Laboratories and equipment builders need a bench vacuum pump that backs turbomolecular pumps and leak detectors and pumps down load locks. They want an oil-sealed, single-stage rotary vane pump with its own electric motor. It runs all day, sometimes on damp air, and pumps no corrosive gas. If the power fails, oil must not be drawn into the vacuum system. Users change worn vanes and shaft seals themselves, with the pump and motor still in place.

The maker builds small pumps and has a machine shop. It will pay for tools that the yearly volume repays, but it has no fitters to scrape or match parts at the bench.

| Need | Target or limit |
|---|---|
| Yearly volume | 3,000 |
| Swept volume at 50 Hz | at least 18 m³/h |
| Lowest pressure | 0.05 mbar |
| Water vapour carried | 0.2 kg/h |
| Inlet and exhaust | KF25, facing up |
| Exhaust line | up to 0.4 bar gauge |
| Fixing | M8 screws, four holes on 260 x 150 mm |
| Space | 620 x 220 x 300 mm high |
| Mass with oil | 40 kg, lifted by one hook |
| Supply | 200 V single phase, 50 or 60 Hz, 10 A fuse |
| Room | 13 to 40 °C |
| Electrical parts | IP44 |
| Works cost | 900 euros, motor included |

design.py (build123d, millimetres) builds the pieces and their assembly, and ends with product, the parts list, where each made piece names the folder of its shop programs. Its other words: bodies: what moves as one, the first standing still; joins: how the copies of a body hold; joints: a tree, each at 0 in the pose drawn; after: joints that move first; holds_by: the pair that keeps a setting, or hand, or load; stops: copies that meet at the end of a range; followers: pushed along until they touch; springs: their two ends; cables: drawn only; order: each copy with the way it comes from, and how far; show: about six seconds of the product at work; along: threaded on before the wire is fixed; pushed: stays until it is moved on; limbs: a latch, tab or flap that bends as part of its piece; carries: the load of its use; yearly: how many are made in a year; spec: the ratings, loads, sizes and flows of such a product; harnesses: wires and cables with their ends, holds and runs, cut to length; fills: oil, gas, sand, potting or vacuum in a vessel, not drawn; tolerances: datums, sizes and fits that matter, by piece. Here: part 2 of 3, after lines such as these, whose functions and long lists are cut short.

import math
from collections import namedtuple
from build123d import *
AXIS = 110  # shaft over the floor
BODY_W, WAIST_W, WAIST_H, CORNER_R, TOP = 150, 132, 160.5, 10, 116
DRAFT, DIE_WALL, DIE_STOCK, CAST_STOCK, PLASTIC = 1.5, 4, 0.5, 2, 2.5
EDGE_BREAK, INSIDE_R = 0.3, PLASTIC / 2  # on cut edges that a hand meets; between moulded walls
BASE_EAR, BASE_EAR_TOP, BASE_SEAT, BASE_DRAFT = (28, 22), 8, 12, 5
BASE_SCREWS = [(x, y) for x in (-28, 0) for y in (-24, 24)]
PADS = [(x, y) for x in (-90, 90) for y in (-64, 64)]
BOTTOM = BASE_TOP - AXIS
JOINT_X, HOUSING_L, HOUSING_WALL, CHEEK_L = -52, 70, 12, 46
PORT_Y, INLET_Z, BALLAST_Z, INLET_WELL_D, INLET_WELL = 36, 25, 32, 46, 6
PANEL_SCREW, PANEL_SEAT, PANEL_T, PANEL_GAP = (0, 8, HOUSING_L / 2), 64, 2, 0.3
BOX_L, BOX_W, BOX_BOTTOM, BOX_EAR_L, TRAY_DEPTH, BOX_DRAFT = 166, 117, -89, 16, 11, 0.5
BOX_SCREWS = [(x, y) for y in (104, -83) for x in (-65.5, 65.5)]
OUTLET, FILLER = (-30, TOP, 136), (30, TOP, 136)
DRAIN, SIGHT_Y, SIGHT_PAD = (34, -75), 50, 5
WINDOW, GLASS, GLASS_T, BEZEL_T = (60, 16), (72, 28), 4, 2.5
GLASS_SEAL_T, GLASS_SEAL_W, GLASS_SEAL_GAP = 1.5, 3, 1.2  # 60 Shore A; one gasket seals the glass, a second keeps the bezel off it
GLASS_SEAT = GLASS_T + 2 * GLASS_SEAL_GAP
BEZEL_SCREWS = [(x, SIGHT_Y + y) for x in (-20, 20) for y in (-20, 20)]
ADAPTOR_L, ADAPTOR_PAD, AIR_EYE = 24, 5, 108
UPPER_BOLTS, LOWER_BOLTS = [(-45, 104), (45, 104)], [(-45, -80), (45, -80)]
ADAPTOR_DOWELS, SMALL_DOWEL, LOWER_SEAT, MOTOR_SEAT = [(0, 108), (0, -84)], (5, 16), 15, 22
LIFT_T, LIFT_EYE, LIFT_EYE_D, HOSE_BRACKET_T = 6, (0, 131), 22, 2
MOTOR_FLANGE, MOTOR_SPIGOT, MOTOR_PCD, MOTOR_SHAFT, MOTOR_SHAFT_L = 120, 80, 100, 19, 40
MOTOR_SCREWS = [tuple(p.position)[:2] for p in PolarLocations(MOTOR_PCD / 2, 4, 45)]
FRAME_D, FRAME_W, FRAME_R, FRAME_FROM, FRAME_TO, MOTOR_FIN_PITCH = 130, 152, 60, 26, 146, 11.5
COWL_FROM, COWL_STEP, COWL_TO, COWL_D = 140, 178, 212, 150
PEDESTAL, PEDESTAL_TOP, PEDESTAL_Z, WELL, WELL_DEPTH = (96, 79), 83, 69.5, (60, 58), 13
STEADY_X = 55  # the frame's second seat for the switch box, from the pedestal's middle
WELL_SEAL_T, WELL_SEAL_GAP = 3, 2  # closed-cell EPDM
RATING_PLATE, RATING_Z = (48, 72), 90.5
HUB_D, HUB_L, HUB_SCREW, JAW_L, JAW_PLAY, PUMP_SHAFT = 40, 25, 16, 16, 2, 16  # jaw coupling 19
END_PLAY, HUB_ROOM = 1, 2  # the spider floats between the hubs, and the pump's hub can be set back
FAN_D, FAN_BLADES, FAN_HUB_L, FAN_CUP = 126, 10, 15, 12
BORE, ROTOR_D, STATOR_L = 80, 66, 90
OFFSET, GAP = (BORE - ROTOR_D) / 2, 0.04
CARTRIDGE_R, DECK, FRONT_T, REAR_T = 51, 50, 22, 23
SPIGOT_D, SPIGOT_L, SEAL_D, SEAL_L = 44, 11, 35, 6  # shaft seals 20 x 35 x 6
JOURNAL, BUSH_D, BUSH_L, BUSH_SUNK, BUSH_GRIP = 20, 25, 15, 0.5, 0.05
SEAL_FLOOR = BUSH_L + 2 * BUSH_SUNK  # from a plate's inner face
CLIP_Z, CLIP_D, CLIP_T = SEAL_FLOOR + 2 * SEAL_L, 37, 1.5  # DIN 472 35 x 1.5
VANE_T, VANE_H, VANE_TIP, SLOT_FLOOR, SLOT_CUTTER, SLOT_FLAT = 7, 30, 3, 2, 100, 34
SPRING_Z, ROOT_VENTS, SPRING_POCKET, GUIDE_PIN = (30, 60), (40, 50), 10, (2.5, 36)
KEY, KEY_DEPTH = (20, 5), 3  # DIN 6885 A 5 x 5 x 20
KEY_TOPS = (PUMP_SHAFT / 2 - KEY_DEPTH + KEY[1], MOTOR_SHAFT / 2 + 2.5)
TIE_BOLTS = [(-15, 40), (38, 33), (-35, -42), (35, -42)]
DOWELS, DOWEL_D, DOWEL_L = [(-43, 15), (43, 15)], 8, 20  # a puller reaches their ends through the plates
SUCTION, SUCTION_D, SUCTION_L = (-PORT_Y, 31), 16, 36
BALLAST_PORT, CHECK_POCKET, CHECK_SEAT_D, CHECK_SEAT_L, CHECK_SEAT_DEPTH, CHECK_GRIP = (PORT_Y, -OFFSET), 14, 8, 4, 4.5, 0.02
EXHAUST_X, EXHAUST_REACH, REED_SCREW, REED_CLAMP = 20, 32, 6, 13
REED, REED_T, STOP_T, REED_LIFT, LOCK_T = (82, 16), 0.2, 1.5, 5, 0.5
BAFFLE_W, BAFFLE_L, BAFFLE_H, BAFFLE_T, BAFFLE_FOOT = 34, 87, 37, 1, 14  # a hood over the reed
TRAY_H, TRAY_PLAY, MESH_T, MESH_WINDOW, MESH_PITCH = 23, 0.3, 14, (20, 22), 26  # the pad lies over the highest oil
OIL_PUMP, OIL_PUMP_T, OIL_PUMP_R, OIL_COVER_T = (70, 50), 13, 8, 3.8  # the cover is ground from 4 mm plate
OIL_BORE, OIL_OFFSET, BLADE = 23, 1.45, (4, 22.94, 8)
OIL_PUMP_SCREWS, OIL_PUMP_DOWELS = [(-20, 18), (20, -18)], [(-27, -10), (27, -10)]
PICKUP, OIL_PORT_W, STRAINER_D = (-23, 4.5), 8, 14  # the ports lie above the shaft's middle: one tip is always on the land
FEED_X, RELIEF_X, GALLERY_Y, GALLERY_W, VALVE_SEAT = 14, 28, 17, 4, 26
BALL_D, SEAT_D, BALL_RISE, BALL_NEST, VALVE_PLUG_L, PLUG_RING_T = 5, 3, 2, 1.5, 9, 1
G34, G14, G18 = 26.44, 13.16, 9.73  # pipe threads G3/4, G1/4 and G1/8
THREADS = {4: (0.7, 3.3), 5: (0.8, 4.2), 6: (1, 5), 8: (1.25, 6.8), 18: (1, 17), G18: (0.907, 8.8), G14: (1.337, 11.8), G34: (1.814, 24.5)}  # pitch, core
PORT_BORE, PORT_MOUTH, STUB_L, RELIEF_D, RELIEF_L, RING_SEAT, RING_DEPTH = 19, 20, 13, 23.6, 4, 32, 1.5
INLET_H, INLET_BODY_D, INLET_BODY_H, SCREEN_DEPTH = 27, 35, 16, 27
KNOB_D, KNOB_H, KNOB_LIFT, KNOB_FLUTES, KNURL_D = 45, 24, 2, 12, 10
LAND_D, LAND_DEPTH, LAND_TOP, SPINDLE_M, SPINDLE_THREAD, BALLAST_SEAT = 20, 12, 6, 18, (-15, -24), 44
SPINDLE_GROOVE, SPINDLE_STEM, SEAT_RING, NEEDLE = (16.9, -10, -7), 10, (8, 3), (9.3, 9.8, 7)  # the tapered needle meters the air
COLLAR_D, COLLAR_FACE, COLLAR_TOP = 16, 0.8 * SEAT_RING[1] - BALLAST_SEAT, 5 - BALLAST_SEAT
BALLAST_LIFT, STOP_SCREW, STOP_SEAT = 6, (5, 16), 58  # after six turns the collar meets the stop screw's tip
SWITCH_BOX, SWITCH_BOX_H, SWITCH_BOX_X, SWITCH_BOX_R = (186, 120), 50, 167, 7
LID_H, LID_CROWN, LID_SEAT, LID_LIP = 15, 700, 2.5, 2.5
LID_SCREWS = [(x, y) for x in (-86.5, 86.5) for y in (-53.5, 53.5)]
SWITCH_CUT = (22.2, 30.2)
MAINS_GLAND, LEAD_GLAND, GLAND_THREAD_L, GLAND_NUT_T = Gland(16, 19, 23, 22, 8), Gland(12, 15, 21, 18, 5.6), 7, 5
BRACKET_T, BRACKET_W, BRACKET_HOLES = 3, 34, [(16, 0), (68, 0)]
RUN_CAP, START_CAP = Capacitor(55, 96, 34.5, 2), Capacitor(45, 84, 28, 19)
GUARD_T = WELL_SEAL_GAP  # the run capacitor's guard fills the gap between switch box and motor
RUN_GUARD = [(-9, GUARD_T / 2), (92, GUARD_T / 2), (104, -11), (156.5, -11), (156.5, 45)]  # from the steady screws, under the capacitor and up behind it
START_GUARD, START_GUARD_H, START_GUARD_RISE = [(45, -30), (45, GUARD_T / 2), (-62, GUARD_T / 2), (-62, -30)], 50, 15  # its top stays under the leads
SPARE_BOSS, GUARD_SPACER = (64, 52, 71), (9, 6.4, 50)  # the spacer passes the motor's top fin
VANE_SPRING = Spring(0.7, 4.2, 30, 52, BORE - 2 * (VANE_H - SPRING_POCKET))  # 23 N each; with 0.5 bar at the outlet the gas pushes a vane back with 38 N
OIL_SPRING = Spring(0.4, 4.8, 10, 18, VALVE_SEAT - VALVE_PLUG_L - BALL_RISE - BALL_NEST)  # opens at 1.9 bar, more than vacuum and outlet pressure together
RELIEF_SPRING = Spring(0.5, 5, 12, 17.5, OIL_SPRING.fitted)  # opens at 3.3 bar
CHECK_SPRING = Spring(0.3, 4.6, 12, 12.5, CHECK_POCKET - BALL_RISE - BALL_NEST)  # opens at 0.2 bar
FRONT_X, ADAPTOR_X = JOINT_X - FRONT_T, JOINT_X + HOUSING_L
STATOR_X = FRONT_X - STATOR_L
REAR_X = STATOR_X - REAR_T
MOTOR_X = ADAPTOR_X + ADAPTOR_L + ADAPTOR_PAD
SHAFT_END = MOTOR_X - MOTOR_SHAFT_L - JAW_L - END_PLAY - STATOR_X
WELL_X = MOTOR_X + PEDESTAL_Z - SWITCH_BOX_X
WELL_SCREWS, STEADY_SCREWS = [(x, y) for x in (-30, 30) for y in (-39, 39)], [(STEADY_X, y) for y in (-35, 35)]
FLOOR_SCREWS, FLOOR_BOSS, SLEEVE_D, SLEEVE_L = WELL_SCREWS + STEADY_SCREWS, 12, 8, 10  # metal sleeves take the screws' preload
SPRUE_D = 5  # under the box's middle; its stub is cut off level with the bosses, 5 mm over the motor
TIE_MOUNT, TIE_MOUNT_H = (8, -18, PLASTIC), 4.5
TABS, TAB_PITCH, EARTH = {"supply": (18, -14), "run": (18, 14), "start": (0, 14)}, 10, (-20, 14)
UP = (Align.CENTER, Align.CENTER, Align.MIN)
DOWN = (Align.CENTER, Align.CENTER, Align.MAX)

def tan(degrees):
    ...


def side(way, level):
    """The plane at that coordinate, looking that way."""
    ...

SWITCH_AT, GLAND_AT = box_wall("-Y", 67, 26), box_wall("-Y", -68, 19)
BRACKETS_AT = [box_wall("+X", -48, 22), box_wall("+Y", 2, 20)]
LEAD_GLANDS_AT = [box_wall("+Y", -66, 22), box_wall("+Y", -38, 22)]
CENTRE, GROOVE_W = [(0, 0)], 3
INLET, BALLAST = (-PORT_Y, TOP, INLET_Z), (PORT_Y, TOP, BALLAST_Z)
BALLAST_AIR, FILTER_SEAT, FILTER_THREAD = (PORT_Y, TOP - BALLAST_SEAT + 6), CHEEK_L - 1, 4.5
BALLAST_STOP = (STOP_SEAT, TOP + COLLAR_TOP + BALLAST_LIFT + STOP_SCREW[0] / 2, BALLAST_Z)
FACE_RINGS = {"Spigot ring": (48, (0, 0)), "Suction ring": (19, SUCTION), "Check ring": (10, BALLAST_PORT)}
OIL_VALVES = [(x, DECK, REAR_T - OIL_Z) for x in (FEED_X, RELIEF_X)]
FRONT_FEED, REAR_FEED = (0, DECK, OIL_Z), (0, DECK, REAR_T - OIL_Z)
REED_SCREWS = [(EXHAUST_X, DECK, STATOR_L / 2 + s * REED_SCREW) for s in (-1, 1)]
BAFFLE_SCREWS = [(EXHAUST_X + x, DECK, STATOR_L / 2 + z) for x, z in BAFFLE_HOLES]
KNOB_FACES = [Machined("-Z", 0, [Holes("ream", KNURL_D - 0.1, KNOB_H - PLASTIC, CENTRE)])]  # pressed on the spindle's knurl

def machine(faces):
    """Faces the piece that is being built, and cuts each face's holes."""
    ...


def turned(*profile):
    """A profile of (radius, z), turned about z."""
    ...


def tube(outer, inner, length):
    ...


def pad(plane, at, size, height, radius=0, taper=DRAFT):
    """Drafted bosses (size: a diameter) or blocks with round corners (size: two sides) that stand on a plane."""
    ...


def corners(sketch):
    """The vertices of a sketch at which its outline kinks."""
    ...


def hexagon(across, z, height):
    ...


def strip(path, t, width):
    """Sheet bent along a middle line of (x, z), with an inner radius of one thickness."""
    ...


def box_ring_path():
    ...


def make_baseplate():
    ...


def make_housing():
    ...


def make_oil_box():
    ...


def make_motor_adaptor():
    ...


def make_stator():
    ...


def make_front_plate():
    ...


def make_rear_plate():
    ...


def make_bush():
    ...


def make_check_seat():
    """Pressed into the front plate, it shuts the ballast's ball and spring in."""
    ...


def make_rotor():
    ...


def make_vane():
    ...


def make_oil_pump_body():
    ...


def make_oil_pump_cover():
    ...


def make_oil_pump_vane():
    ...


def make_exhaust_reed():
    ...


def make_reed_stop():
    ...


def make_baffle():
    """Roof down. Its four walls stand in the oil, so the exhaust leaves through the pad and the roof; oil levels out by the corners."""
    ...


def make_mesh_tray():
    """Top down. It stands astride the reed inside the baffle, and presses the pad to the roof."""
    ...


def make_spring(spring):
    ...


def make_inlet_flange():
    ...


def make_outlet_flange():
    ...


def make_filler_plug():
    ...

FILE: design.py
def spindle_profile():
    """(radius, z) from the nose to the land's top, before the grooves."""
    (tip, root, length), land = NEEDLE, LAND_D / 2 - 0.05
    return [(tip / 2, -BALLAST_SEAT - length), (root / 2, -BALLAST_SEAT - 1), (root / 2, COLLAR_FACE), (COLLAR_D / 2, COLLAR_FACE),
            (COLLAR_D / 2, SPINDLE_THREAD[1]), (SPINDLE_M / 2, SPINDLE_THREAD[1] + 1), (SPINDLE_M / 2, -LAND_DEPTH), (land, -LAND_DEPTH), (land, LAND_TOP)]


SPINDLE_TOP = KNOB_LIFT + KNOB_H - PLASTIC
SPINDLE_HEAD = [(KNURL_D / 2, LAND_TOP), (KNURL_D / 2, SPINDLE_TOP - 1.5), (KNURL_D / 2 - 0.5, SPINDLE_TOP)]
SPINDLE_GROOVES = [(SEAT_RING[0], COLLAR_FACE - SEAT_RING[1], COLLAR_FACE), (SPINDLE_STEM, COLLAR_TOP, SPINDLE_THREAD[1]),
                   (16.4, SPINDLE_THREAD[0], -LAND_DEPTH), SPINDLE_GROOVE]


def make_ballast_spindle():
    profile = spindle_profile()
    with BuildPart() as spindle:
        add(turned((0, profile[0][1]), *profile, *SPINDLE_HEAD, (0, SPINDLE_TOP)))
        for d, low, high in SPINDLE_GROOVES:
            with Locations((0, 0, low)):
                add(tube(LAND_D + 2, d, high - low), mode=Mode.SUBTRACT)
    return spindle.part


def ballast_knob_moulding():
    ceiling = KNOB_H - PLASTIC
    with BuildPart() as knob:
        add(pad(Plane.XY, CENTRE, KNOB_D, KNOB_H))
        fillet(knob.edges().group_by(Axis.Z)[-1], 2)
        flutes = [p.position for p in PolarLocations(KNOB_D / 2 + 4.5, KNOB_FLUTES, 15)]
        add(pad(side("-Z", KNOB_H), flutes, 12, KNOB_H), mode=Mode.SUBTRACT)
        add(pad(Plane.XY, CENTRE, KNOB_D - 2 * PLASTIC - 1, ceiling), mode=Mode.SUBTRACT)
        add(pad(side("-Z", ceiling), CENTRE, KNURL_D + 2 * PLASTIC, 12, taper=1))
        add(pad(side("-Z", ceiling), CENTRE, KNURL_D - 1, 12, taper=-0.6), mode=Mode.SUBTRACT)
    return knob.part


def make_ballast_knob():
    with BuildPart() as knob:
        add(ballast_knob_moulding())
        machine(KNOB_FACES)
    return knob.part


def make_sight_glass():
    with BuildPart() as glass:
        with BuildSketch():
            SlotOverall(*GLASS, rotation=90)
        extrude(amount=GLASS_T)
    return glass.part


def make_glass_gasket():
    with BuildPart() as gasket:
        with BuildSketch():
            SlotOverall(*GLASS, rotation=90)
            SlotOverall(*[v - 2 * GLASS_SEAL_W for v in GLASS], rotation=90, mode=Mode.SUBTRACT)
        extrude(amount=GLASS_SEAL_T)
    return gasket.part


def make_bezel():
    with BuildPart() as bezel:
        with BuildSketch():
            with Locations((0, SIGHT_Y)):
                RectangleRounded(52, GLASS[0] + 10, 14)
                SlotOverall(*WINDOW, rotation=90, mode=Mode.SUBTRACT)
            with Locations((0, DECK + 3), (0, DECK + 20)):  # notches at the least and the most oil
                Rectangle(WINDOW[1] + 6, 2, mode=Mode.SUBTRACT)
            with Locations(*BEZEL_SCREWS):
                Circle(4.5 / 2, mode=Mode.SUBTRACT)
        extrude(amount=BEZEL_T)
    return bezel.part


# Covers, fan and brackets

def make_side_panel():
    """Its origin is the screw's place on the outer face, z outward."""
    top, bottom = TOP - PANEL_SCREW[1], BOTTOM + 0.5 - PANEL_SCREW[1]
    with BuildPart() as panel:
        with BuildSketch(Plane.YZ):
            for inset, mode in ((0, Mode.ADD), (PANEL_T, Mode.SUBTRACT)):
                with Locations((top - inset, -inset)):
                    RectangleRounded(300, 40, CORNER_R - inset, align=Align.MAX, mode=mode)
            with Locations((bottom, PANEL_GAP - CORNER_R)):
                Rectangle(300, 40, align=Align.MIN, mode=Mode.INTERSECT)
        extrude(amount=HOUSING_L / 2 - PANEL_GAP, both=True)
        add(pad(side("-Z", -PANEL_T), CENTRE, (66, 136), 0.6, 3, 30))  # thicker between the housing's ears
        add(pad(side("-Z", -PANEL_T), CENTRE, 11, BODY_W / 2 - PANEL_SEAT - PANEL_T))
        add(pad(side("-Z", -PANEL_T), [(0, y) for y in (-72, -30, 30, 72)], (60, 1.3), 6.5, 0.5, 1))  # ribs that lead the air
        CounterSinkHole(5.5 / 2, 11.2 / 2, counter_sink_angle=90)
    return panel.part


def make_pump_fan():
    cup, floor = HUB_D / 2 + 1.5, PLASTIC - FAN_CUP
    inside, outside = [(cup, 0), (cup + 1 + PLASTIC, floor)], [(cup + 1, -FAN_CUP), (cup + PLASTIC, PLASTIC)]  # the cup's corners
    blade = pad(side("+Z", floor), [(FAN_D / 2 - 17, 0)], (32, 2), FAN_CUP - 3, 0.8, 1)
    with BuildPart() as fan:
        with BuildSketch(Plane.XZ) as section:
            Polygon((0, 0), inside[0], outside[0], (FAN_D / 2, -FAN_CUP), (FAN_D / 2, floor), inside[1], outside[1], (0, PLASTIC), align=None)
            for bends, radius in ((inside, INSIDE_R), (outside, INSIDE_R + PLASTIC)):
                fillet([section.vertices().sort_by_distance(at)[0] for at in bends], radius)
        revolve(axis=Axis.Z)
        with BuildSketch(Plane.XY.offset(PLASTIC)) as hub:
            Circle(13)
            with Locations((0, 10)):
                RectangleRounded(12, 10.5, 2)
            fillet(corners(hub), INSIDE_R)
        extrude(amount=FAN_HUB_L - PLASTIC, taper=2)
        fillet(fan.faces().filter_by(Plane.XY).sort_by(Axis.Z)[-2].inner_wires().edges(), INSIDE_R)
        with PolarLocations(0, FAN_BLADES):
            add(blade)
        fillet(fan.faces().filter_by(Plane.XY).sort_by(Axis.Z)[1].inner_wires().sort_by(SortBy.LENGTH)[:FAN_BLADES].edges(), 0.6)
        add(pad(side("-Z", FAN_HUB_L), CENTRE, MOTOR_SHAFT + 0.35, FAN_HUB_L, taper=0.6), mode=Mode.SUBTRACT)
        add(pad(side("-Z", FAN_HUB_L), [(0, MOTOR_SHAFT / 2)], (6.35, 6), FAN_HUB_L, 0.4, 0.6), mode=Mode.SUBTRACT)  # for the motor's key
    return fan.part


def make_lifting_plate():
    low = UPPER_BOLTS[0][1] - 11
    with BuildPart() as plate:
        with BuildSketch() as outline:
            Polygon((-57, low), (57, low), (57, TOP - 2), (36, TOP - 2), (12, LIFT_EYE[1] + 19), (-12, LIFT_EYE[1] + 19), (-36, TOP - 2), (-57, TOP - 2), align=None)
            fillet(outline.vertices(), 8)
            with Locations(LIFT_EYE):
                Circle(LIFT_EYE_D / 2, mode=Mode.SUBTRACT)
            with Locations(*UPPER_BOLTS):
                Circle(9 / 2, mode=Mode.SUBTRACT)
        extrude(amount=LIFT_T)
    return plate.part


HOSE_PATH, HOSE_BRACKET_H, HOSE_BOLT_Y = [(-10, HOSE_BRACKET_T / 2), (17, HOSE_BRACKET_T / 2), (17, 11)], 46, -14


def make_hose_bracket():
    """The upright angle beside the lifting eye."""
    with BuildPart() as bracket:
        add(strip(HOSE_PATH, HOSE_BRACKET_T, HOSE_BRACKET_H))
        with BuildSketch():
            Polygon((-10, HOSE_BOLT_Y + 9), (8, HOSE_BRACKET_H / 2), (-10, HOSE_BRACKET_H / 2), align=None)
            with Locations((0, HOSE_BOLT_Y)):
                Circle(9 / 2)
        extrude(amount=HOSE_BRACKET_T, mode=Mode.SUBTRACT)
    return bracket.part


def bracket_path(cap):
    return [(-BRACKET_T / 2, cap.reach + 12), (-BRACKET_T / 2, BRACKET_T / 2), (BRACKET_HOLES[1][0] + 8, BRACKET_T / 2)]


def make_capacitor_bracket(cap):
    with BuildPart() as bracket:
        add(strip(bracket_path(cap), BRACKET_T, BRACKET_W))
        with Locations(Plane.YZ), Locations((-cap.drop, cap.reach)):
            Cylinder(11, BRACKET_T, align=DOWN)
            Hole(8.5 / 2, 2 * BRACKET_T)
        with Locations(*BRACKET_HOLES):
            Hole(4.5 / 2)
    return bracket.part


def make_run_guard():
    """Clamped between the motor and the switch box's rear feet."""
    with BuildPart() as guard:
        add(strip(RUN_GUARD, GUARD_T, RUN_CAP.length))
        fillet(guard.edges().filter_by(Axis.X).group_by(Axis.Z)[-1], 8)
        add(pad(Plane.XY, [(-9, 0)], (20, 40), GUARD_T, 5, 0), mode=Mode.SUBTRACT)  # clears the box's sprue
        with Locations(*[(0, y) for _, y in STEADY_SCREWS]):
            Hole(4.5 / 2)
    return guard.part


def make_start_guard():
    """Round the start capacitor's side and ends."""
    with BuildPart() as guard:
        add(strip(START_GUARD, GUARD_T, START_GUARD_H))
        fillet(guard.edges().filter_by(Axis.X).group_by(Axis.Z)[0], 8)
        with Locations((0, -START_GUARD_RISE)):
            Hole(6.6 / 2)
    return guard.part


def make_guard_spacer():
    with BuildPart() as spacer:
        add(tube(*GUARD_SPACER))
    return spacer.part


def box_scoop(grow):
    """The slanted hollow low in the switch box's front."""
    front = -SWITCH_BOX[1] / 2
    with BuildPart() as scoop:
        for z, mouth, back, deep in ((-1, 84, 57, 12.5), (27, 61, 59, -0.5)):
            with BuildSketch(Plane.XY.offset(z)), Locations((-3.5, front + 1.1 * grow)):
                Polygon((-mouth / 2 - grow / 2, -1), (mouth / 2 + grow / 2, -1), (back / 2 + grow / 2, deep), (-back / 2 - grow / 2, deep), align=None)
        loft(ruled=True)
    return scoop.part


def box_form(inset):
    """The switch box filled solid, less inset on walls and floor."""
    with BuildPart() as form:
        add(pad(side("-Z", SWITCH_BOX_H), CENTRE, [v - 2 * inset for v in SWITCH_BOX], SWITCH_BOX_H - inset, SWITCH_BOX_R - inset))
        add(box_scoop(inset), mode=Mode.SUBTRACT)
    return form.part


def make_switch_box():
    floor, wall, deep = side("+Z", PLASTIC), side("+Z", -PLASTIC - 0.1), SWITCH_BOX_H - PLASTIC
    inner = SLEEVE_L - WELL_SEAL_GAP - PLASTIC
    posts = [(x + math.copysign(4, x), y + math.copysign(4, y)) for x, y in LID_SCREWS]
    with BuildPart() as room:
        add(box_form(PLASTIC))
        add(pad(floor, posts, (17, 17), deep, 4.5, 0.6), mode=Mode.SUBTRACT)
        mouth = corners(room.faces().sort_by(Axis.Z)[-1])
        beside_posts = [edge for edge in room.edges() if edge.center().Z < deep and any(edge.distance_to(at) < 0.01 for at in mouth)]
        fillet([*room.edges().group_by(Axis.Z)[0], *beside_posts], INSIDE_R)
    with BuildPart() as box:
        add(box_form(0))
        add(room.part, mode=Mode.SUBTRACT)
        add(pad(Plane.XY, LID_SCREWS, 5.5, SWITCH_BOX_H - 15.5, taper=0.6), mode=Mode.SUBTRACT)  # the posts are cored from below
        add(pad(side("-Z", SWITCH_BOX_H), LID_SCREWS, 2.9, 13, taper=0.5), mode=Mode.SUBTRACT)
        add(pad(Plane.XY, [(WELL_X, 0)], WELL[::-1], PLASTIC, 4, 0), mode=Mode.SUBTRACT)
        feet = [(WELL_X + x, y) for x, y in FLOOR_SCREWS]  # bosses that stand on the motor, ribbed to the walls
        add(pad(floor, [(x, y + math.copysign(17, y)) for x, y in feet], (1.8, 24), inner - 0.5, 0.6, 1) & box_form(1))
        for seats, lift in ((feet[:len(WELL_SCREWS)], 0), (feet[len(WELL_SCREWS):], GUARD_T)):  # the rear feet stand on the run capacitor's guard
            for plane, high in ((floor, inner + lift), (side("-Z", PLASTIC), SLEEVE_L - inner - lift)):
                add(pad(plane, seats, FLOOR_BOSS, high, taper=1))
                add(pad(plane, seats, SLEEVE_D + 0.2, high, taper=-1), mode=Mode.SUBTRACT)
        add(pad(side("-Z", 0), CENTRE, SPRUE_D, WELL_SEAL_GAP))
        with Locations(SWITCH_AT):
            add(pad(wall, CENTRE, (SWITCH_CUT[0], SWITCH_CUT[1] + 0.2), PLASTIC + 1, 0.3, -2.2), mode=Mode.SUBTRACT)
        screws = [at * Pos(p) for at in BRACKETS_AT for p in BRACKET_HOLES]
        for places, d in (([GLAND_AT], MAINS_GLAND.thread + 0.2), (LEAD_GLANDS_AT, LEAD_GLAND.thread + 0.2), (screws, 4.5)):
            with Locations(*places):
                add(pad(wall, CENTRE, d, PLASTIC + 1, taper=-2.2), mode=Mode.SUBTRACT)
        with Locations((-3.5, -SWITCH_BOX[1] / 2 + 1.7, 12)), GridLocations(42, 1, 2, 1):  # drilling dimples in the scoop
            Sphere(4.8, mode=Mode.SUBTRACT)
    return box.part


def make_well_gasket():
    with BuildPart() as gasket:
        with BuildSketch():
            RectangleRounded(*PEDESTAL[::-1], 4)
            RectangleRounded(*WELL[::-1], 4, mode=Mode.SUBTRACT)
            with Locations(*WELL_SCREWS):
                Circle(FLOOR_BOSS / 2, mode=Mode.SUBTRACT)
        extrude(amount=WELL_SEAL_T)
    return gasket.part


def lid_form(inset):
    """The domed lid filled solid, less inset on walls and crown."""
    with BuildPart() as form:
        with BuildSketch(Plane.XZ), Locations((0, LID_H - LID_CROWN)):
            Circle(LID_CROWN - inset)
            Rectangle(2 * SWITCH_BOX[0], LID_CROWN + 1, align=(Align.CENTER, Align.MIN), mode=Mode.INTERSECT)
        revolve(axis=Axis((0, 0, LID_H - LID_CROWN), (1, 0, 0)), revolution_arc=20)
        add(form.part.rotate(Axis((0, 0, LID_H - LID_CROWN), (1, 0, 0)), -10), mode=Mode.REPLACE)
        add(pad(Plane.XY, CENTRE, [v + 2 - 2 * inset for v in SWITCH_BOX], LID_H + 1, SWITCH_BOX_R + 1 - inset, 3), mode=Mode.INTERSECT)
        fillet(form.faces().sort_by(Axis.Z)[-1].edges(), 3.2 - inset)
    return form.part


def make_switch_box_lid():
    with BuildPart() as lid:
        add(lid_form(0))
        add(pad(side("+Z", -LID_LIP), CENTRE, [v + 4.6 for v in SWITCH_BOX], LID_LIP + 1.2, SWITCH_BOX_R + 2.3, 3))  # the lip keeps splashes out
        add(pad(side("-Z", 0), CENTRE, [v + 0.7 for v in SWITCH_BOX], LID_LIP, SWITCH_BOX_R + 0.3, -DRAFT), mode=Mode.SUBTRACT)
        add(lid_form(PLASTIC) - pad(side("-Z", LID_H), LID_SCREWS, 14.5, LID_H), mode=Mode.SUBTRACT)
        add(pad(side("-Z", LID_H), LID_SCREWS, 9.5, LID_H - LID_SEAT), mode=Mode.SUBTRACT)
        with Locations(*LID_SCREWS):
            Hole(2)
    return lid.part


# Bought units

def on_pedestal(x, y, down=0):
    """A place on the motor's terminal pedestal, as seen from above."""
    return y, PEDESTAL_TOP - down, PEDESTAL_Z + x


def make_motor_frame():
    with BuildPart(mode=Mode.PRIVATE) as fins:
        with BuildSketch(Plane.XY.offset(FRAME_FROM)):
            with GridLocations(1, MOTOR_FIN_PITCH, 1, 9):
                Rectangle(FRAME_W + 2, 2.6)
            with GridLocations(MOTOR_FIN_PITCH + 1.5, 1, 9, 1):
                Rectangle(2.6, FRAME_W + 2)
            RectangleRounded(FRAME_W, FRAME_W, FRAME_R, mode=Mode.INTERSECT)
        extrude(amount=FRAME_TO - FRAME_FROM)
        add(turned((0, FRAME_FROM), (69, FRAME_FROM), (73, FRAME_FROM + 3), (74, FRAME_FROM + 12), (85, FRAME_FROM + 20), (85, FRAME_TO), (0, FRAME_TO)), mode=Mode.INTERSECT)
    with BuildPart() as frame:
        r = MOTOR_FLANGE / 2
        add(turned((12.6, 1), (30, 1), (30, -3), (MOTOR_SPIGOT / 2, -3), (MOTOR_SPIGOT / 2, 0), (r, 0), (r, 5), (r + 5, 8), (r + 8, 12), (r + 9, FRAME_FROM - 0.5),
                   (FRAME_D / 2, FRAME_FROM - 0.5), (FRAME_D / 2, FRAME_TO + 14), (45, FRAME_TO + 24), (12.6, FRAME_TO + 24)))
        add(fins.part)
        ties = [(x, y) for x in (-58, 58) for y in (-40, 40)]  # the end shield's bolt lugs
        add(pad(side("-Z", FRAME_FROM - 0.5), ties, 13, 14, taper=3))
        add(pad(side("+Y", 40), [on_pedestal(0, 0)], PEDESTAL, PEDESTAL_TOP - 40, 4, 0))
        add(pad(side("+Y", 40), [on_pedestal(STEADY_X, 0)], (96, 30), 38, 8, 7))
        add(pad(side("-Y", PEDESTAL_TOP), [on_pedestal(*p) for p in STEADY_SCREWS], FLOOR_BOSS, 6, taper=-7))
        add(pad(side("-Y", PEDESTAL_TOP), [on_pedestal(0, 0)], WELL, WELL_DEPTH, 4, 0), mode=Mode.SUBTRACT)
        for way, s in (("+X", 1), ("-X", -1)):  # spare tapped bosses
            add(pad(side(way, s * 40), [SPARE_BOSS], (12, 13), 24, 3))
            add(pad(side(way, s * 54), [SPARE_BOSS], 6, 12, taper=0), mode=Mode.SUBTRACT)
            add(pad(side(way, s * 62), [(0, 0, FRAME_FROM + 6)], 9, 13))
        add(pad(Plane.XY, MOTOR_SCREWS, 6, 12, taper=0), mode=Mode.SUBTRACT)
        add(pad(side("-Y", PEDESTAL_TOP), [on_pedestal(*p) for p in FLOOR_SCREWS], 4, 12, taper=0), mode=Mode.SUBTRACT)
        add(pad(side("-Y", PEDESTAL_TOP - WELL_DEPTH), [on_pedestal(*EARTH)], 4, 10, taper=0), mode=Mode.SUBTRACT)
    return frame.part


def cowl_form(inset):
    """The fan cowl filled solid: square with fluted corners over the fins, round over the fan."""
    with BuildPart() as form:
        with BuildSketch(Plane.XY.offset(COWL_FROM)):
            RectangleRounded(FRAME_W + 4 - 2 * inset, FRAME_W + 4 - 2 * inset, FRAME_R + 2 - inset)
        extrude(amount=COWL_STEP - COWL_FROM - inset)
        with Locations((0, 0, FRAME_TO + 3 - inset)), PolarLocations(93, 4, 45):
            Cylinder(13 + inset, 60, align=UP, mode=Mode.SUBTRACT)
        add(pad(side("+Z", COWL_FROM), CENTRE, COWL_D + 3 - 2 * inset, COWL_TO - COWL_FROM - inset, taper=1))
        fillet(form.edges().group_by(Axis.Z)[-1], 7 - inset)
    return form.part


def make_motor_cowl():
    with BuildPart() as cowl:
        add(cowl_form(0))
        for way, s in (("+X", 1), ("-X", -1)):  # fixing screws on their pads
            add(pad(side(way, s * (FRAME_W / 2 + 1)), [(0, 0, COWL_FROM + 10.5)], (19, 20), 2.5, 1.5, 15))
            add(pad(side(way, s * (FRAME_W / 2 + 3)), [(0, 0, COWL_FROM + 10)], 9, 2.5, taper=20))
            add(pad(side(way, s * (FRAME_W / 2 + 3)), [(0, 0, COWL_FROM + 10)], 4, 3, taper=0), mode=Mode.SUBTRACT)
        add(cowl_form(2), mode=Mode.SUBTRACT)
        with Locations(*[p.position + (0, 0, COWL_TO) for p in GridLocations(11, 11, 11, 11) if 15 < p.position.length < 58]):  # grille
            Box(8, 8, 6, mode=Mode.SUBTRACT)
    return cowl.part


def make_motor_shaft():
    r = MOTOR_SHAFT / 2
    with BuildPart() as shaft:
        add(turned((0, -MOTOR_SHAFT_L), (r - 1, -MOTOR_SHAFT_L), (r, 1 - MOTOR_SHAFT_L), (r, 0), (12.5, 0), (12.5, COWL_TO - 10), (0, COWL_TO - 10)))
        with Locations((0, r - 0.5, -MOTOR_SHAFT_L / 2)):
            Box(6, 6, 32)  # key
        with Locations((0, 0, COWL_TO - 22)), PolarLocations(37, 7):
            Box(52, 2.5, 22)  # fan
    return shaft.part


def make_rating_plate():
    with BuildPart() as plate:
        add(pad(side("-X", -FRAME_W / 2), [(0, 0, RATING_Z)], RATING_PLATE, 0.8, 3, 0))
        add(pad(side("-X", -FRAME_W / 2), [(0, 0, RATING_Z + s * 31) for s in (-1, 1)], 5.5, 2, taper=25))
    return plate.part


def make_terminal_board():
    with BuildPart() as board:
        add(pad(side("+Y", PEDESTAL_TOP - WELL_DEPTH), [on_pedestal(9, 0)], (52, 32), 5, 3, 0))
    return board.part


def make_terminal_tabs():
    with BuildPart() as tabs:
        with Locations(*[on_pedestal(x, y + s * TAB_PITCH / 2, WELL_DEPTH - 9) for x, y in TABS.values() for s in (-1, 1)]):
            Box(6.3, 8, 0.8)
    return tabs.part


def jaws(count, start, inner, z, height):
    with BuildPart() as ring:
        with BuildSketch(Plane.XY.offset(z)):
            with PolarLocations(0, count, start):
                Polygon((0, 0), (HUB_D, -HUB_D * tan(15)), (HUB_D, HUB_D * tan(15)), align=None)
            Circle(HUB_D / 2, mode=Mode.INTERSECT)
            Circle(inner, mode=Mode.SUBTRACT)
        extrude(amount=height)
    return ring.part


def make_coupling_hub(bore, key):
    with BuildPart() as hub:
        add([tube(HUB_D, bore, HUB_L), jaws(3, 0, 13, HUB_L, JAW_L - JAW_PLAY)])
        with Locations((0, bore / 2)):
            Box(key + 0.02, key - 0.4, HUB_L, align=UP, mode=Mode.SUBTRACT)
        add(pad(side("+Y", 0), [(0, 0, HUB_SCREW)], 5, HUB_D, taper=0), mode=Mode.SUBTRACT)
    return hub.part


def make_coupling_insert():
    with BuildPart() as insert:
        add([tube(25, 18, JAW_L - 2 * JAW_PLAY), jaws(6, 30, 10, 0, JAW_L - 2 * JAW_PLAY)])
        with Locations((0, 0, -JAW_PLAY)), PolarLocations(HUB_D / 2 - 4, 6, 30):  # pips keep the hubs apart
            Cylinder(2, JAW_L, align=UP)
    return insert.part


def make_key():
    with BuildPart() as key:
        with BuildSketch():
            SlotOverall(*KEY)
        extrude(amount=KEY[1])
    return key.part


def make_shaft_seal():
    """It holds back what stands on its open side, toward +z."""
    r, outer = (JOURNAL - GAP) / 2, SEAL_D / 2
    return turned((r + 1.5, 0), (outer, 0), (outer, SEAL_L), (outer - 2, SEAL_L), (outer - 2, 2), (r + 2.5, 2), (r + 2.5, 5.5), (r + 1.5, 5.5), (r, 4.5), (r + 1.5, 2))


def make_circlip():
    eyes = [(x, -14.5) for x in (-6, 6)]
    with BuildPart() as clip:
        with BuildSketch():
            Circle(CLIP_D / 2)
            with Locations((0, -0.7)):
                Circle(CLIP_D / 2 - 2.7, mode=Mode.SUBTRACT)
            with Locations(*eyes):
                Circle(2.5)
                Circle(1.25, mode=Mode.SUBTRACT)
            Rectangle(8, CLIP_D, align=(Align.CENTER, Align.MAX), mode=Mode.SUBTRACT)
        extrude(amount=CLIP_T)
    return clip.part


def make_gauze(d, pitch, rim):
    """A rimmed disc of wire gauze."""
    with BuildPart() as gauze:
        Cylinder(d / 2, 0.4, align=UP)
        with Locations(*[p for p in GridLocations(pitch, pitch, 9, 9) if p.position.length < d / 2 - 1 - 0.6 * pitch]):
            Box(pitch - 0.4, pitch - 0.4, 1, mode=Mode.SUBTRACT)
        add(tube(d, d - 1.6, rim))
    return gauze.part


def make_air_filter():
    """A hexagon plug closed by porous bronze."""
    with BuildPart() as plug:
        add(hexagon(13, 0, 4))
        Cylinder(G18 / 2, FILTER_THREAD, align=DOWN)
        Hole(3.5)
        with Locations((0, 0, 3)):
            add(make_gauze(7.6, 1.1, 1))
    return plug.part


def make_mesh_pad():
    with BuildPart() as mesh:
        Box(BAFFLE_W - BAFFLE_T, BAFFLE_L - BAFFLE_T, MESH_T)
    return mesh.part


def make_switch_body():
    w, h = SWITCH_CUT
    with BuildPart() as body:
        add(pad(Plane.XY, CENTRE, (28, 38), 4, 2, 0))
        Box(w - 0.3, h - 0.3, 17, align=DOWN)
        with BuildSketch(Plane.YZ):  # snap wedges
            Polygon((h / 2 - 0.2, -11), (h / 2 + 0.5, -PLASTIC - 0.3), (h / 2 - 0.2, 0.1 - PLASTIC), align=None)
            mirror(about=Plane.YZ)
        extrude(amount=5, both=True)
        with Locations((0, 0, -4)):
            Box(w - 1.7, h - 2.3, 10, align=UP, mode=Mode.SUBTRACT)
        with Locations((0, 0, 3)):
            Cylinder(0.65, w, rotation=(0, 90, 0), mode=Mode.SUBTRACT)
        with Locations((0, 0, -17)), GridLocations(11, 14, 2, 2):
            Box(6.3, 0.8, 9, align=DOWN)
    return body.part


def make_switch_rocker():
    r = SWITCH_CUT[1] / 2 - 1.3
    with BuildPart() as rocker:
        with BuildSketch(Plane.YZ):
            Circle(r)
            Polygon((-r, -2), (r, -2), (r, 3.4), (0, 1.4), (-r, 3.4), align=None, mode=Mode.INTERSECT)
        extrude(amount=SWITCH_CUT[0] / 2 - 1, both=True)
        Cylinder(0.6, SWITCH_CUT[0] - 0.1, rotation=(0, 90, 0))
    return rocker.part


def make_switch_boot():
    with BuildPart() as boot:
        add(pad(Plane.XY, CENTRE, (32, 42), 10, 4, 4))
        fillet(boot.edges().group_by(Axis.Z)[-1], 1.5)
        add(pad(Plane.XY, CENTRE, (28, 38), 9.2, 2, 0), mode=Mode.SUBTRACT)
    return boot.part


def make_gland(size):
    """With its sealing ring, tightened on its cable."""
    with BuildPart() as gland:
        Cylinder(size.across / 2 - 0.2, size.high, align=UP)
        fillet(gland.edges().group_by(Axis.Z)[-1], 3)
        add([hexagon(size.across, 1, 4.5), hexagon(size.across, size.high - 14, 9)])
        Cylinder(size.thread / 2, GLAND_THREAD_L, align=DOWN)
        Hole(size.cable / 2)
    return gland.part


def make_tie_mount():
    with BuildPart() as mount:
        Box(19, 19, 1.5, align=UP)
        Box(8, 6, TIE_MOUNT_H, align=UP)
        with Locations((0, 0, 1.5)):
            Box(4.5, 6, 1.8, align=UP, mode=Mode.SUBTRACT)
    return mount.part


def make_capacitor(cap):
    with BuildPart() as case:
        Cylinder(cap.d / 2, cap.length, align=UP)
        fillet(case.edges().filter_by(GeomType.CIRCLE), 2)
        Cylinder(4, 10, align=DOWN)
    return case.part


def make_capacitor_cap():
    with BuildPart() as cap:
        with Locations((0, 0, 4)):
            Cylinder(START_CAP.d / 2 + 1.5, 24, align=DOWN)
        fillet(cap.edges().group_by(Axis.Z)[-1], 4)
        Cylinder(START_CAP.d / 2, 24, align=DOWN, mode=Mode.SUBTRACT)
    return cap.part


def make_cap_screw(d, length):
    with BuildPart() as screw:
        Cylinder({4: 7, 5: 8.5, 6: 10, 8: 13}[d] / 2, d, align=UP)
        chamfer(screw.edges().group_by(Axis.Z)[-1], d / 10)
        Cylinder(d / 2, length, align=DOWN)
        add(hexagon(round(0.78 * d), d, -0.55 * d), mode=Mode.SUBTRACT)
    return screw.part


def make_pan_screw(d, length, head, high):
    with BuildPart() as screw:
        Cylinder(head / 2, high, align=UP)
        fillet(screw.edges().group_by(Axis.Z)[-1], high / 2)
        Cylinder(d / 2, length, align=DOWN)
        with Locations((0, 0, high)), PolarLocations(0, 2, angular_range=180):
            Box(d, 0.9, high, mode=Mode.SUBTRACT)
    return screw.part


def make_socket_screw(d, length, key, head=()):
    """A set screw, or with a head's profile a countersunk screw or a plug."""
    head = head or [(d / 2, 0)]
    with BuildPart() as screw:
        add(turned((0, -length), (d / 2 - 0.6, -length), (d / 2, 0.6 - length), *head, (0, head[-1][1])))
        add(hexagon(key, head[-1][1], -0.8 * key), mode=Mode.SUBTRACT)
    return screw.part


def make_hex_bolt():
    with BuildPart() as bolt:
        add(hexagon(13, 0, 5.3))
        Cylinder(4, 50, align=DOWN)
    return bolt.part


def make_nut(d, across, high):
    with BuildPart() as nut:
        add(hexagon(across, 0, high))
        Hole(d / 2)
    return nut.part


def make_lock_nut():
    with BuildPart() as nut:
        add([make_nut(4, 7, 3.2), tube(6.4, 4, 5)])
    return nut.part


def make_o_ring(bore, cord=2):
    with BuildPart() as ring:
        Torus((bore + cord) / 2, cord / 2)
    return ring.part


def make_box_ring():
    path = box_ring_path()
    with BuildPart() as ring:
        with BuildSketch(Plane(path @ 0, z_dir=path % 0)):
            Circle(1)
        sweep(path=path)
    return ring.part


# Places

def ahead(x):
    """On the shaft's line, z toward the motor."""
    return Plane((x, 0, AXIS), x_dir=(0, 1, 0), z_dir=(1, 0, 0)).location


def astern(x):
    """On the shaft's line, z toward the oil box's end."""
    return Plane((x, 0, AXIS), x_dir=(0, -1, 0), z_dir=(-1, 0, 0)).location


def point(place, *at):
    return [round(v, 3) for v in (place * Pos(*at)).position]


def upright(place, at, rise=0):
    return Pos(0, 0, rise) * Pos(point(place, *at))


FLIP, BEHIND_WALL = Rot(0, 180, 0), Pos(0, 0, -PLASTIC - GLAND_NUT_T) * Rot(0, 0, 30)
HOUSING, BOX, STATOR, REAR, ADAPTOR, MOTOR = ahead(JOINT_X), astern(JOINT_X), ahead(STATOR_X), ahead(REAR_X), ahead(ADAPTOR_X), ahead(MOTOR_X)
BOX_END, TERMINALS = BOX * Pos(0, 0, BOX_L + SIGHT_PAD), Pos(SWITCH_BOX_X, 0, AXIS + PEDESTAL_TOP + WELL_SEAL_GAP)
VANES = [STATOR * Pos(0, BORE / 2 - OFFSET), STATOR * Pos(0, -BORE / 2 - OFFSET) * Rot(0, 0, 180)]
FRONT, OIL_COVER = ahead(FRONT_X), ahead(REAR_X - OIL_PUMP_T - OIL_COVER_T)
# The front seals stand back to back, against the bush's oil and against the air; the rear one shuts the oil pump off from the vacuum.
SEALS = [astern(FRONT_X + SEAL_FLOOR + SEAL_L), ahead(FRONT_X + SEAL_FLOOR + SEAL_L), astern(STATOR_X - SEAL_FLOOR)]
PLUGS = [*[upright(REAR, at) for at in (*OIL_VALVES, REAR_FEED)], upright(FRONT, FRONT_FEED)]
HUBS = [STATOR * Pos(0, 0, SHAFT_END - HUB_L), astern(MOTOR_X - FAN_HUB_L)]
REED_AT = upright(STATOR, (EXHAUST_X, DECK, STATOR_L / 2))
BAFFLE_AT = REED_AT * Rot(0, 0, 90) * Rot(180, 0, 0)
REED_SEATS, BAFFLE_SEATS = [upright(STATOR, at, REED_T + STOP_T) for at in REED_SCREWS], [upright(STATOR, at, BAFFLE_T) for at in BAFFLE_SCREWS]
BALLAST_AT, SWITCH, GLAND = upright(HOUSING, BALLAST), TERMINALS * SWITCH_AT, TERMINALS * GLAND_AT
SEATS = [*[upright(REAR, at, -VALVE_SEAT) for at in OIL_VALVES], HOUSING * Pos(*BALLAST_PORT, -CHECK_SEAT_DEPTH) * FLIP]
BRACKETS = [TERMINALS * at for at in BRACKETS_AT]
RUN_AT, START_AT = [at * Pos(0, -cap.drop, cap.reach) * Rot(0, 90, 0) for at, cap in zip(BRACKETS, (RUN_CAP, START_CAP))]
START_LEADS = START_AT * Rot(0, 0, 45) * Pos(0, START_CAP.d / 2 + 1.5, START_CAP.length - 14) * Rot(-90, 0, 0)  # turned clear of the bracket's edge
LIFT_BOLTS = [ADAPTOR * Pos(*at, ADAPTOR_L + LIFT_T + extra) for at, extra in zip(UPPER_BOLTS, (HOSE_BRACKET_T, 0))]
FEET = [upright(MOTOR, on_pedestal(*at), GUARD_T * (at in STEADY_SCREWS)) for at in FLOOR_SCREWS]
GUARD_AT = MOTOR * Pos(*SPARE_BOSS) * Rot(0, 90, 0)
SMALL_DOWELS = [*[ADAPTOR * Pos(at) for at in ADAPTOR_DOWELS], *[REAR * Pos(at) for at in OIL_PUMP_DOWELS]]

if __name__ == "__main__":
    bush, vane, dowel, lock_washer = make_bush(), make_vane(), Cylinder(DOWEL_D / 2, DOWEL_L, align=UP), tube(8, 4.3, LOCK_T)
    screw_m4, short_m4, screw_m8 = make_pan_screw(4, 10, 8, 3.1), make_pan_screw(4, 8, 8, 3.1), make_cap_screw(8, 30)
    assembly = Compound(children=[
        Location() * make_baseplate(),  # Baseplate-1
        *[Pos(*at, BASE_SEAT) * pad(side("-Z", 0), CENTRE, 25, BASE_SEAT, taper=8) for at in PADS],  # Pad
        *[Pos(*at, BASE_SEAT) * FLIP * make_cap_screw(8, 20) for at in BASE_SCREWS],  # Base screw
        HOUSING * make_housing(),  # Housing-1
        *[HOUSING * Pos(PANEL_SCREW) * Rot(0, a, 0) * Pos(0, 0, BODY_W / 2) * make_side_panel() for a in (-90, 90)],  # Side panel
        *[HOUSING * Pos(PANEL_SCREW) * Rot(0, a, 0) * Pos(0, 0, BODY_W / 2) * make_socket_screw(5, 20, 3, [(2.5, -3.1), (5.6, 0)]) for a in (-90, 90)],  # Panel screw
        upright(HOUSING, INLET, -INLET_WELL) * make_inlet_flange(),  # Inlet flange-1
        upright(HOUSING, INLET, -SCREEN_DEPTH) * make_gauze(24, 2.4, SCREEN_DEPTH - INLET_WELL - STUB_L - 0.2),  # Inlet screen-1
        *[upright(place, at, -down - RING_DEPTH / 2) * make_o_ring(26.5) for place, at, down in ((HOUSING, INLET, INLET_WELL), (BOX, OUTLET, 0), (BOX, FILLER, 0))],  # Port ring
        BALLAST_AT * make_ballast_spindle(),  # Ballast spindle-1
        BALLAST_AT * Pos(0, 0, KNOB_LIFT) * make_ballast_knob(),  # Ballast knob-1
        BALLAST_AT * Pos(0, 0, sum(SPINDLE_GROOVE[1:]) / 2) * make_o_ring(17),  # Spindle ring-1
        BALLAST_AT * Pos(0, 0, (COLLAR_FACE - BALLAST_SEAT) / 2) * make_o_ring(*SEAT_RING),  # Seat ring-1
        HOUSING * Pos(BALLAST_STOP) * Rot(0, 90, 0) * make_cap_screw(*STOP_SCREW),  # Stop screw-1
        HOUSING * Pos(*BALLAST_AIR, FILTER_SEAT) * make_air_filter(),  # Ballast filter-1
        HOUSING * Pos(0, 0, RING_DEPTH / 2) * make_o_ring(FACE_RINGS["Spigot ring"][0]),  # Spigot ring-1
        HOUSING * Pos(*SUCTION, RING_DEPTH / 2) * make_o_ring(FACE_RINGS["Suction ring"][0]),  # Suction ring-1
        HOUSING * Pos(*BALLAST_PORT, RING_DEPTH / 2) * make_o_ring(FACE_RINGS["Check ring"][0]),  # Check ring-1
        FRONT * make_front_plate(),  # Front plate-1
        STATOR * make_stator(),  # Stator-1
        REAR * make_rear_plate(),  # Rear plate-1
        *[place * bush for place in (ahead(FRONT_X + BUSH_SUNK), astern(STATOR_X - BUSH_SUNK))],  # Bush
        *[place * make_shaft_seal() for place in SEALS],  # Shaft seal
        FRONT * Pos(0, 0, CLIP_Z) * make_circlip(),  # Circlip-1
        *[STATOR * Pos(*at, z - DOWEL_L / 2) * dowel for z in (STATOR_L, 0) for at in DOWELS],  # Cartridge dowel
        *[place * Pos(0, 0, -SMALL_DOWEL[1] / 2) * Cylinder(SMALL_DOWEL[0] / 2, SMALL_DOWEL[1], align=UP) for place in SMALL_DOWELS],  # Dowel
        *[REAR * Pos(at) * FLIP * make_cap_screw(8, 150) for at in TIE_BOLTS],  # Cartridge bolt
        STATOR * make_rotor(),  # Rotor-1
        *[place * vane for place in VANES],  # Vane
        *[VANES[0] * Pos(0, SPRING_POCKET - VANE_H, z) * Rot(90, 0, 0) * make_spring(VANE_SPRING) for z in SPRING_Z],  # Vane spring
        *[VANES[1] * Pos(0, SPRING_POCKET - VANE_H, z) * Rot(90, 0, 0) * Cylinder(GUIDE_PIN[0] / 2, GUIDE_PIN[1], align=UP) for z in SPRING_Z],  # Guide pin
        REAR * make_oil_pump_body(),  # Oil pump body-1
        REAR * Pos(0, -OIL_OFFSET, GAP - OIL_PUMP_T) * make_oil_pump_vane(),  # Oil pump vane-1
        OIL_COVER * make_oil_pump_cover(),  # Oil pump cover-1
        *[OIL_COVER * Pos(at) * FLIP * make_cap_screw(5, 25) for at in OIL_PUMP_SCREWS],  # Oil pump screw
        OIL_COVER * Pos(*PICKUP, OIL_COVER_T - 3) * make_gauze(STRAINER_D + 0.09, 1.8, 3),  # Oil strainer-1
        *[seat * Pos(0, 0, BALL_RISE) * Sphere(BALL_D / 2) for seat in SEATS],  # Valve ball
        SEATS[0] * Pos(0, 0, BALL_RISE + BALL_NEST) * make_spring(OIL_SPRING),  # Oil valve spring-1
        SEATS[1] * Pos(0, 0, BALL_RISE + BALL_NEST) * make_spring(RELIEF_SPRING),  # Relief spring-1

        SEATS[2] * Pos(0, 0, BALL_RISE + BALL_NEST) * make_spring(CHECK_SPRING),  # Check spring-1
        SEATS[2] * Pos(0, 0, -CHECK_SEAT_L) * make_check_seat(),  # Check seat-1
        *[place * tube(11.5, 8.2, PLUG_RING_T) for place in PLUGS],  # Plug washer
        *[place * Pos(0, 0, PLUG_RING_T) * make_cap_screw(8, VALVE_PLUG_L + PLUG_RING_T) for place in PLUGS],  # Valve plug
        REED_AT * make_exhaust_reed(),  # Exhaust reed-1
        REED_AT * Pos(0, 0, REED_T) * make_reed_stop(),  # Reed stop-1
        *[seat * lock_washer for seat in REED_SEATS + BAFFLE_SEATS],  # Lock washer
        *[seat * Pos(0, 0, LOCK_T) * screw_m4 for seat in REED_SEATS],  # Reed screw
        BAFFLE_AT * Pos(0, 0, -BAFFLE_H) * make_baffle(),  # Baffle-1
        BAFFLE_AT * Pos(0, 0, -TRAY_H) * make_mesh_tray(),  # Mesh tray-1
        BAFFLE_AT * Pos(0, 0, (BAFFLE_T - BAFFLE_H - TRAY_H) / 2) * make_mesh_pad(),  # Mesh pad-1
        *[seat * Pos(0, 0, LOCK_T) * screw_m4 for seat in BAFFLE_SEATS],  # Baffle screw
        HOUSING * Pos(0, 0, RING_DEPTH / 2) * make_box_ring(),  # Box ring-1
        BOX * make_oil_box(),  # Oil box-1
        *[BOX * Pos(*at, BOX_EAR_L) * make_cap_screw(8, 35) for at in BOX_SCREWS],  # Box screw
        upright(BOX, OUTLET) * Rot(0, 0, 10) * make_outlet_flange(),  # Outlet flange-1
        upright(BOX, FILLER) * make_filler_plug(),  # Filler plug-1
        *[BOX_END * Pos(0, SIGHT_Y, (GLASS_SEAL_GAP - GLASS_SEAL_T) / 2 - depth) * make_glass_gasket() for depth in (GLASS_SEAT, GLASS_SEAL_GAP)],  # Glass gasket
        BOX_END * Pos(0, SIGHT_Y, GLASS_SEAL_GAP - GLASS_SEAT) * make_sight_glass(),  # Sight glass-1
        BOX_END * make_bezel(),  # Bezel-1
        *[BOX_END * Pos(*at, BEZEL_T) * short_m4 for at in BEZEL_SCREWS],  # Bezel screw
        BOX_END * Pos(DRAIN) * tube(18, 14, 1.5),  # Drain washer-1
        BOX_END * Pos(*DRAIN, 1.5) * make_socket_screw(G14, 12, 6, [(G14 / 2, 0), (9, 0), (9, 3)]),  # Drain plug-1
        upright(STATOR, (0, PUMP_SHAFT / 2 - KEY_DEPTH, SHAFT_END - HUB_L / 2)) * make_key(),  # Key-1
        HUBS[0] * make_coupling_hub(PUMP_SHAFT, KEY[1]),  # Pump hub-1
        HUBS[0] * Pos(0, 0, HUB_L + JAW_PLAY + END_PLAY / 2) * make_coupling_insert(),  # Coupling insert-1
        HUBS[1] * make_coupling_hub(MOTOR_SHAFT, 6),  # Motor hub-1
        *[hub * Pos(0, top + 8, HUB_SCREW) * Rot(-90, 0, 0) * make_socket_screw(5, 8, 2.5) for hub, top in zip(HUBS, KEY_TOPS)],  # Hub screw
        ahead(MOTOR_X - FAN_HUB_L) * make_pump_fan(),  # Pump fan-1
        ADAPTOR * make_motor_adaptor(),  # Motor adaptor-1
        *[ADAPTOR * Pos(*at, LOWER_SEAT) * screw_m8 for at in LOWER_BOLTS],  # Adaptor screw
        ADAPTOR * Pos(0, 0, ADAPTOR_L) * make_lifting_plate(),  # Lifting plate-1
        LIFT_BOLTS[0] * Pos(0, -HOSE_BOLT_Y, -HOSE_BRACKET_T) * make_hose_bracket(),  # Hose bracket-1
        *[place * tube(16, 8.4, 1.6) for place in LIFT_BOLTS],  # Washer
        *[place * Pos(0, 0, 1.6) * make_hex_bolt() for place in LIFT_BOLTS],  # Lifting bolt
        *[ADAPTOR * Pos(*at, MOTOR_SEAT) * FLIP * make_cap_screw(6, 16) for at in MOTOR_SCREWS],  # Motor screw
        MOTOR * make_motor_frame(),  # Motor frame-1
        MOTOR * make_motor_cowl(),  # Motor cowl-1
        MOTOR * make_motor_shaft(),  # Motor shaft-1
        MOTOR * make_rating_plate(),  # Rating plate-1
        MOTOR * make_terminal_board(),  # Terminal board-1
        MOTOR * make_terminal_tabs(),  # Terminal tabs-1
        upright(MOTOR, on_pedestal(*EARTH, WELL_DEPTH - 0.8)) * lock_washer,  # Earth lock washer-1
        upright(MOTOR, on_pedestal(*EARTH, WELL_DEPTH - 0.8 - LOCK_T)) * short_m4,  # Earth screw-1
        TERMINALS * Pos(WELL_X, 0, -(WELL_SEAL_T + WELL_SEAL_GAP) / 2) * make_well_gasket(),  # Well gasket-1
        TERMINALS * make_switch_box(),  # Switch box-1
        *[place * tube(SLEEVE_D, 4.3, SLEEVE_L) for place in FEET],  # Floor sleeve
        *[place * Pos(0, 0, SLEEVE_L) * tube(12, 4.3, 1) for place in FEET],  # Floor washer
        *[place * Pos(0, 0, SLEEVE_L + 1) * make_pan_screw(4, 20, 8, 3.1) for place in FEET],  # Floor screw
        TERMINALS * Pos(0, 0, SWITCH_BOX_H) * make_switch_box_lid(),  # Switch box lid-1
        *[TERMINALS * Pos(*at, SWITCH_BOX_H + LID_SEAT) * make_pan_screw(3.5, 13, 6.6, 2.9) for at in LID_SCREWS],  # Lid screw
        SWITCH * make_switch_body(),  # Switch body-1
        SWITCH * Pos(0, 0, 3) * Rot(8, 0, 0) * make_switch_rocker(),  # Switch rocker-1
        SWITCH * make_switch_boot(),  # Switch boot-1
        GLAND * make_gland(MAINS_GLAND),  # Cable gland-1
        GLAND * BEHIND_WALL * make_nut(MAINS_GLAND.thread, MAINS_GLAND.nut, GLAND_NUT_T),  # Gland nut-1
        *[TERMINALS * at * make_gland(LEAD_GLAND) for at in LEAD_GLANDS_AT],  # Lead gland
        *[TERMINALS * at * BEHIND_WALL * make_nut(LEAD_GLAND.thread, LEAD_GLAND.nut, GLAND_NUT_T) for at in LEAD_GLANDS_AT],  # Lead gland nut
        TERMINALS * Pos(TIE_MOUNT) * make_tie_mount(),  # Tie mount-1
        BRACKETS[0] * make_capacitor_bracket(RUN_CAP),  # Run bracket-1
        BRACKETS[1] * make_capacitor_bracket(START_CAP),  # Start bracket-1
        upright(MOTOR, on_pedestal(STEADY_X, 0)) * make_run_guard(),  # Run guard-1
        GUARD_AT * make_guard_spacer(),  # Guard spacer-1
        GUARD_AT * Pos(0, START_GUARD_RISE, GUARD_SPACER[2]) * make_start_guard(),  # Start guard-1
        GUARD_AT * Pos(0, 0, GUARD_SPACER[2] + GUARD_T) * make_cap_screw(6, 60),  # Guard screw-1
        *[place * Pos(*at, BRACKET_T) * make_pan_screw(4, 12, 8, 3.1) for place in BRACKETS for at in BRACKET_HOLES],  # Bracket screw
        *[place * Pos(*at, -PLASTIC) * FLIP * make_lock_nut() for place in BRACKETS for at in BRACKET_HOLES],  # Bracket nut
        RUN_AT * make_capacitor(RUN_CAP),  # Run capacitor-1
        START_AT * make_capacitor(START_CAP),  # Start capacitor-1
        START_AT * Pos(0, 0, START_CAP.length) * make_capacitor_cap(),  # Capacitor cap-1
        *[place * Pos(0, 0, -BRACKET_T) * FLIP * tube(15, 8.4, 0.8) for place in (RUN_AT, START_AT)],  # Stud washer
        *[place * Pos(0, 0, -BRACKET_T - 0.8) * FLIP * make_nut(8, 13, 4) for place in (RUN_AT, START_AT)],  # Stud nut
    ])


def made(folder, material, finish, **more):
    return {"folder": folder, "material": material, "finish": finish, **more}


def unit(name, material, finish, grams, **more):
    return {"bought": name, "material": material, "finish": finish, "grams": grams, **more}


def thread(male, d, start, end, pitch=None):
    return {"male": male, "d": d, "pitch": pitch or THREADS[d][0], "from": list(start), "to": list(end)}


def port_thread(d, at, start, end):
    return thread(False, d, Vector(at) - (0, start, 0), Vector(at) - (0, end, 0))
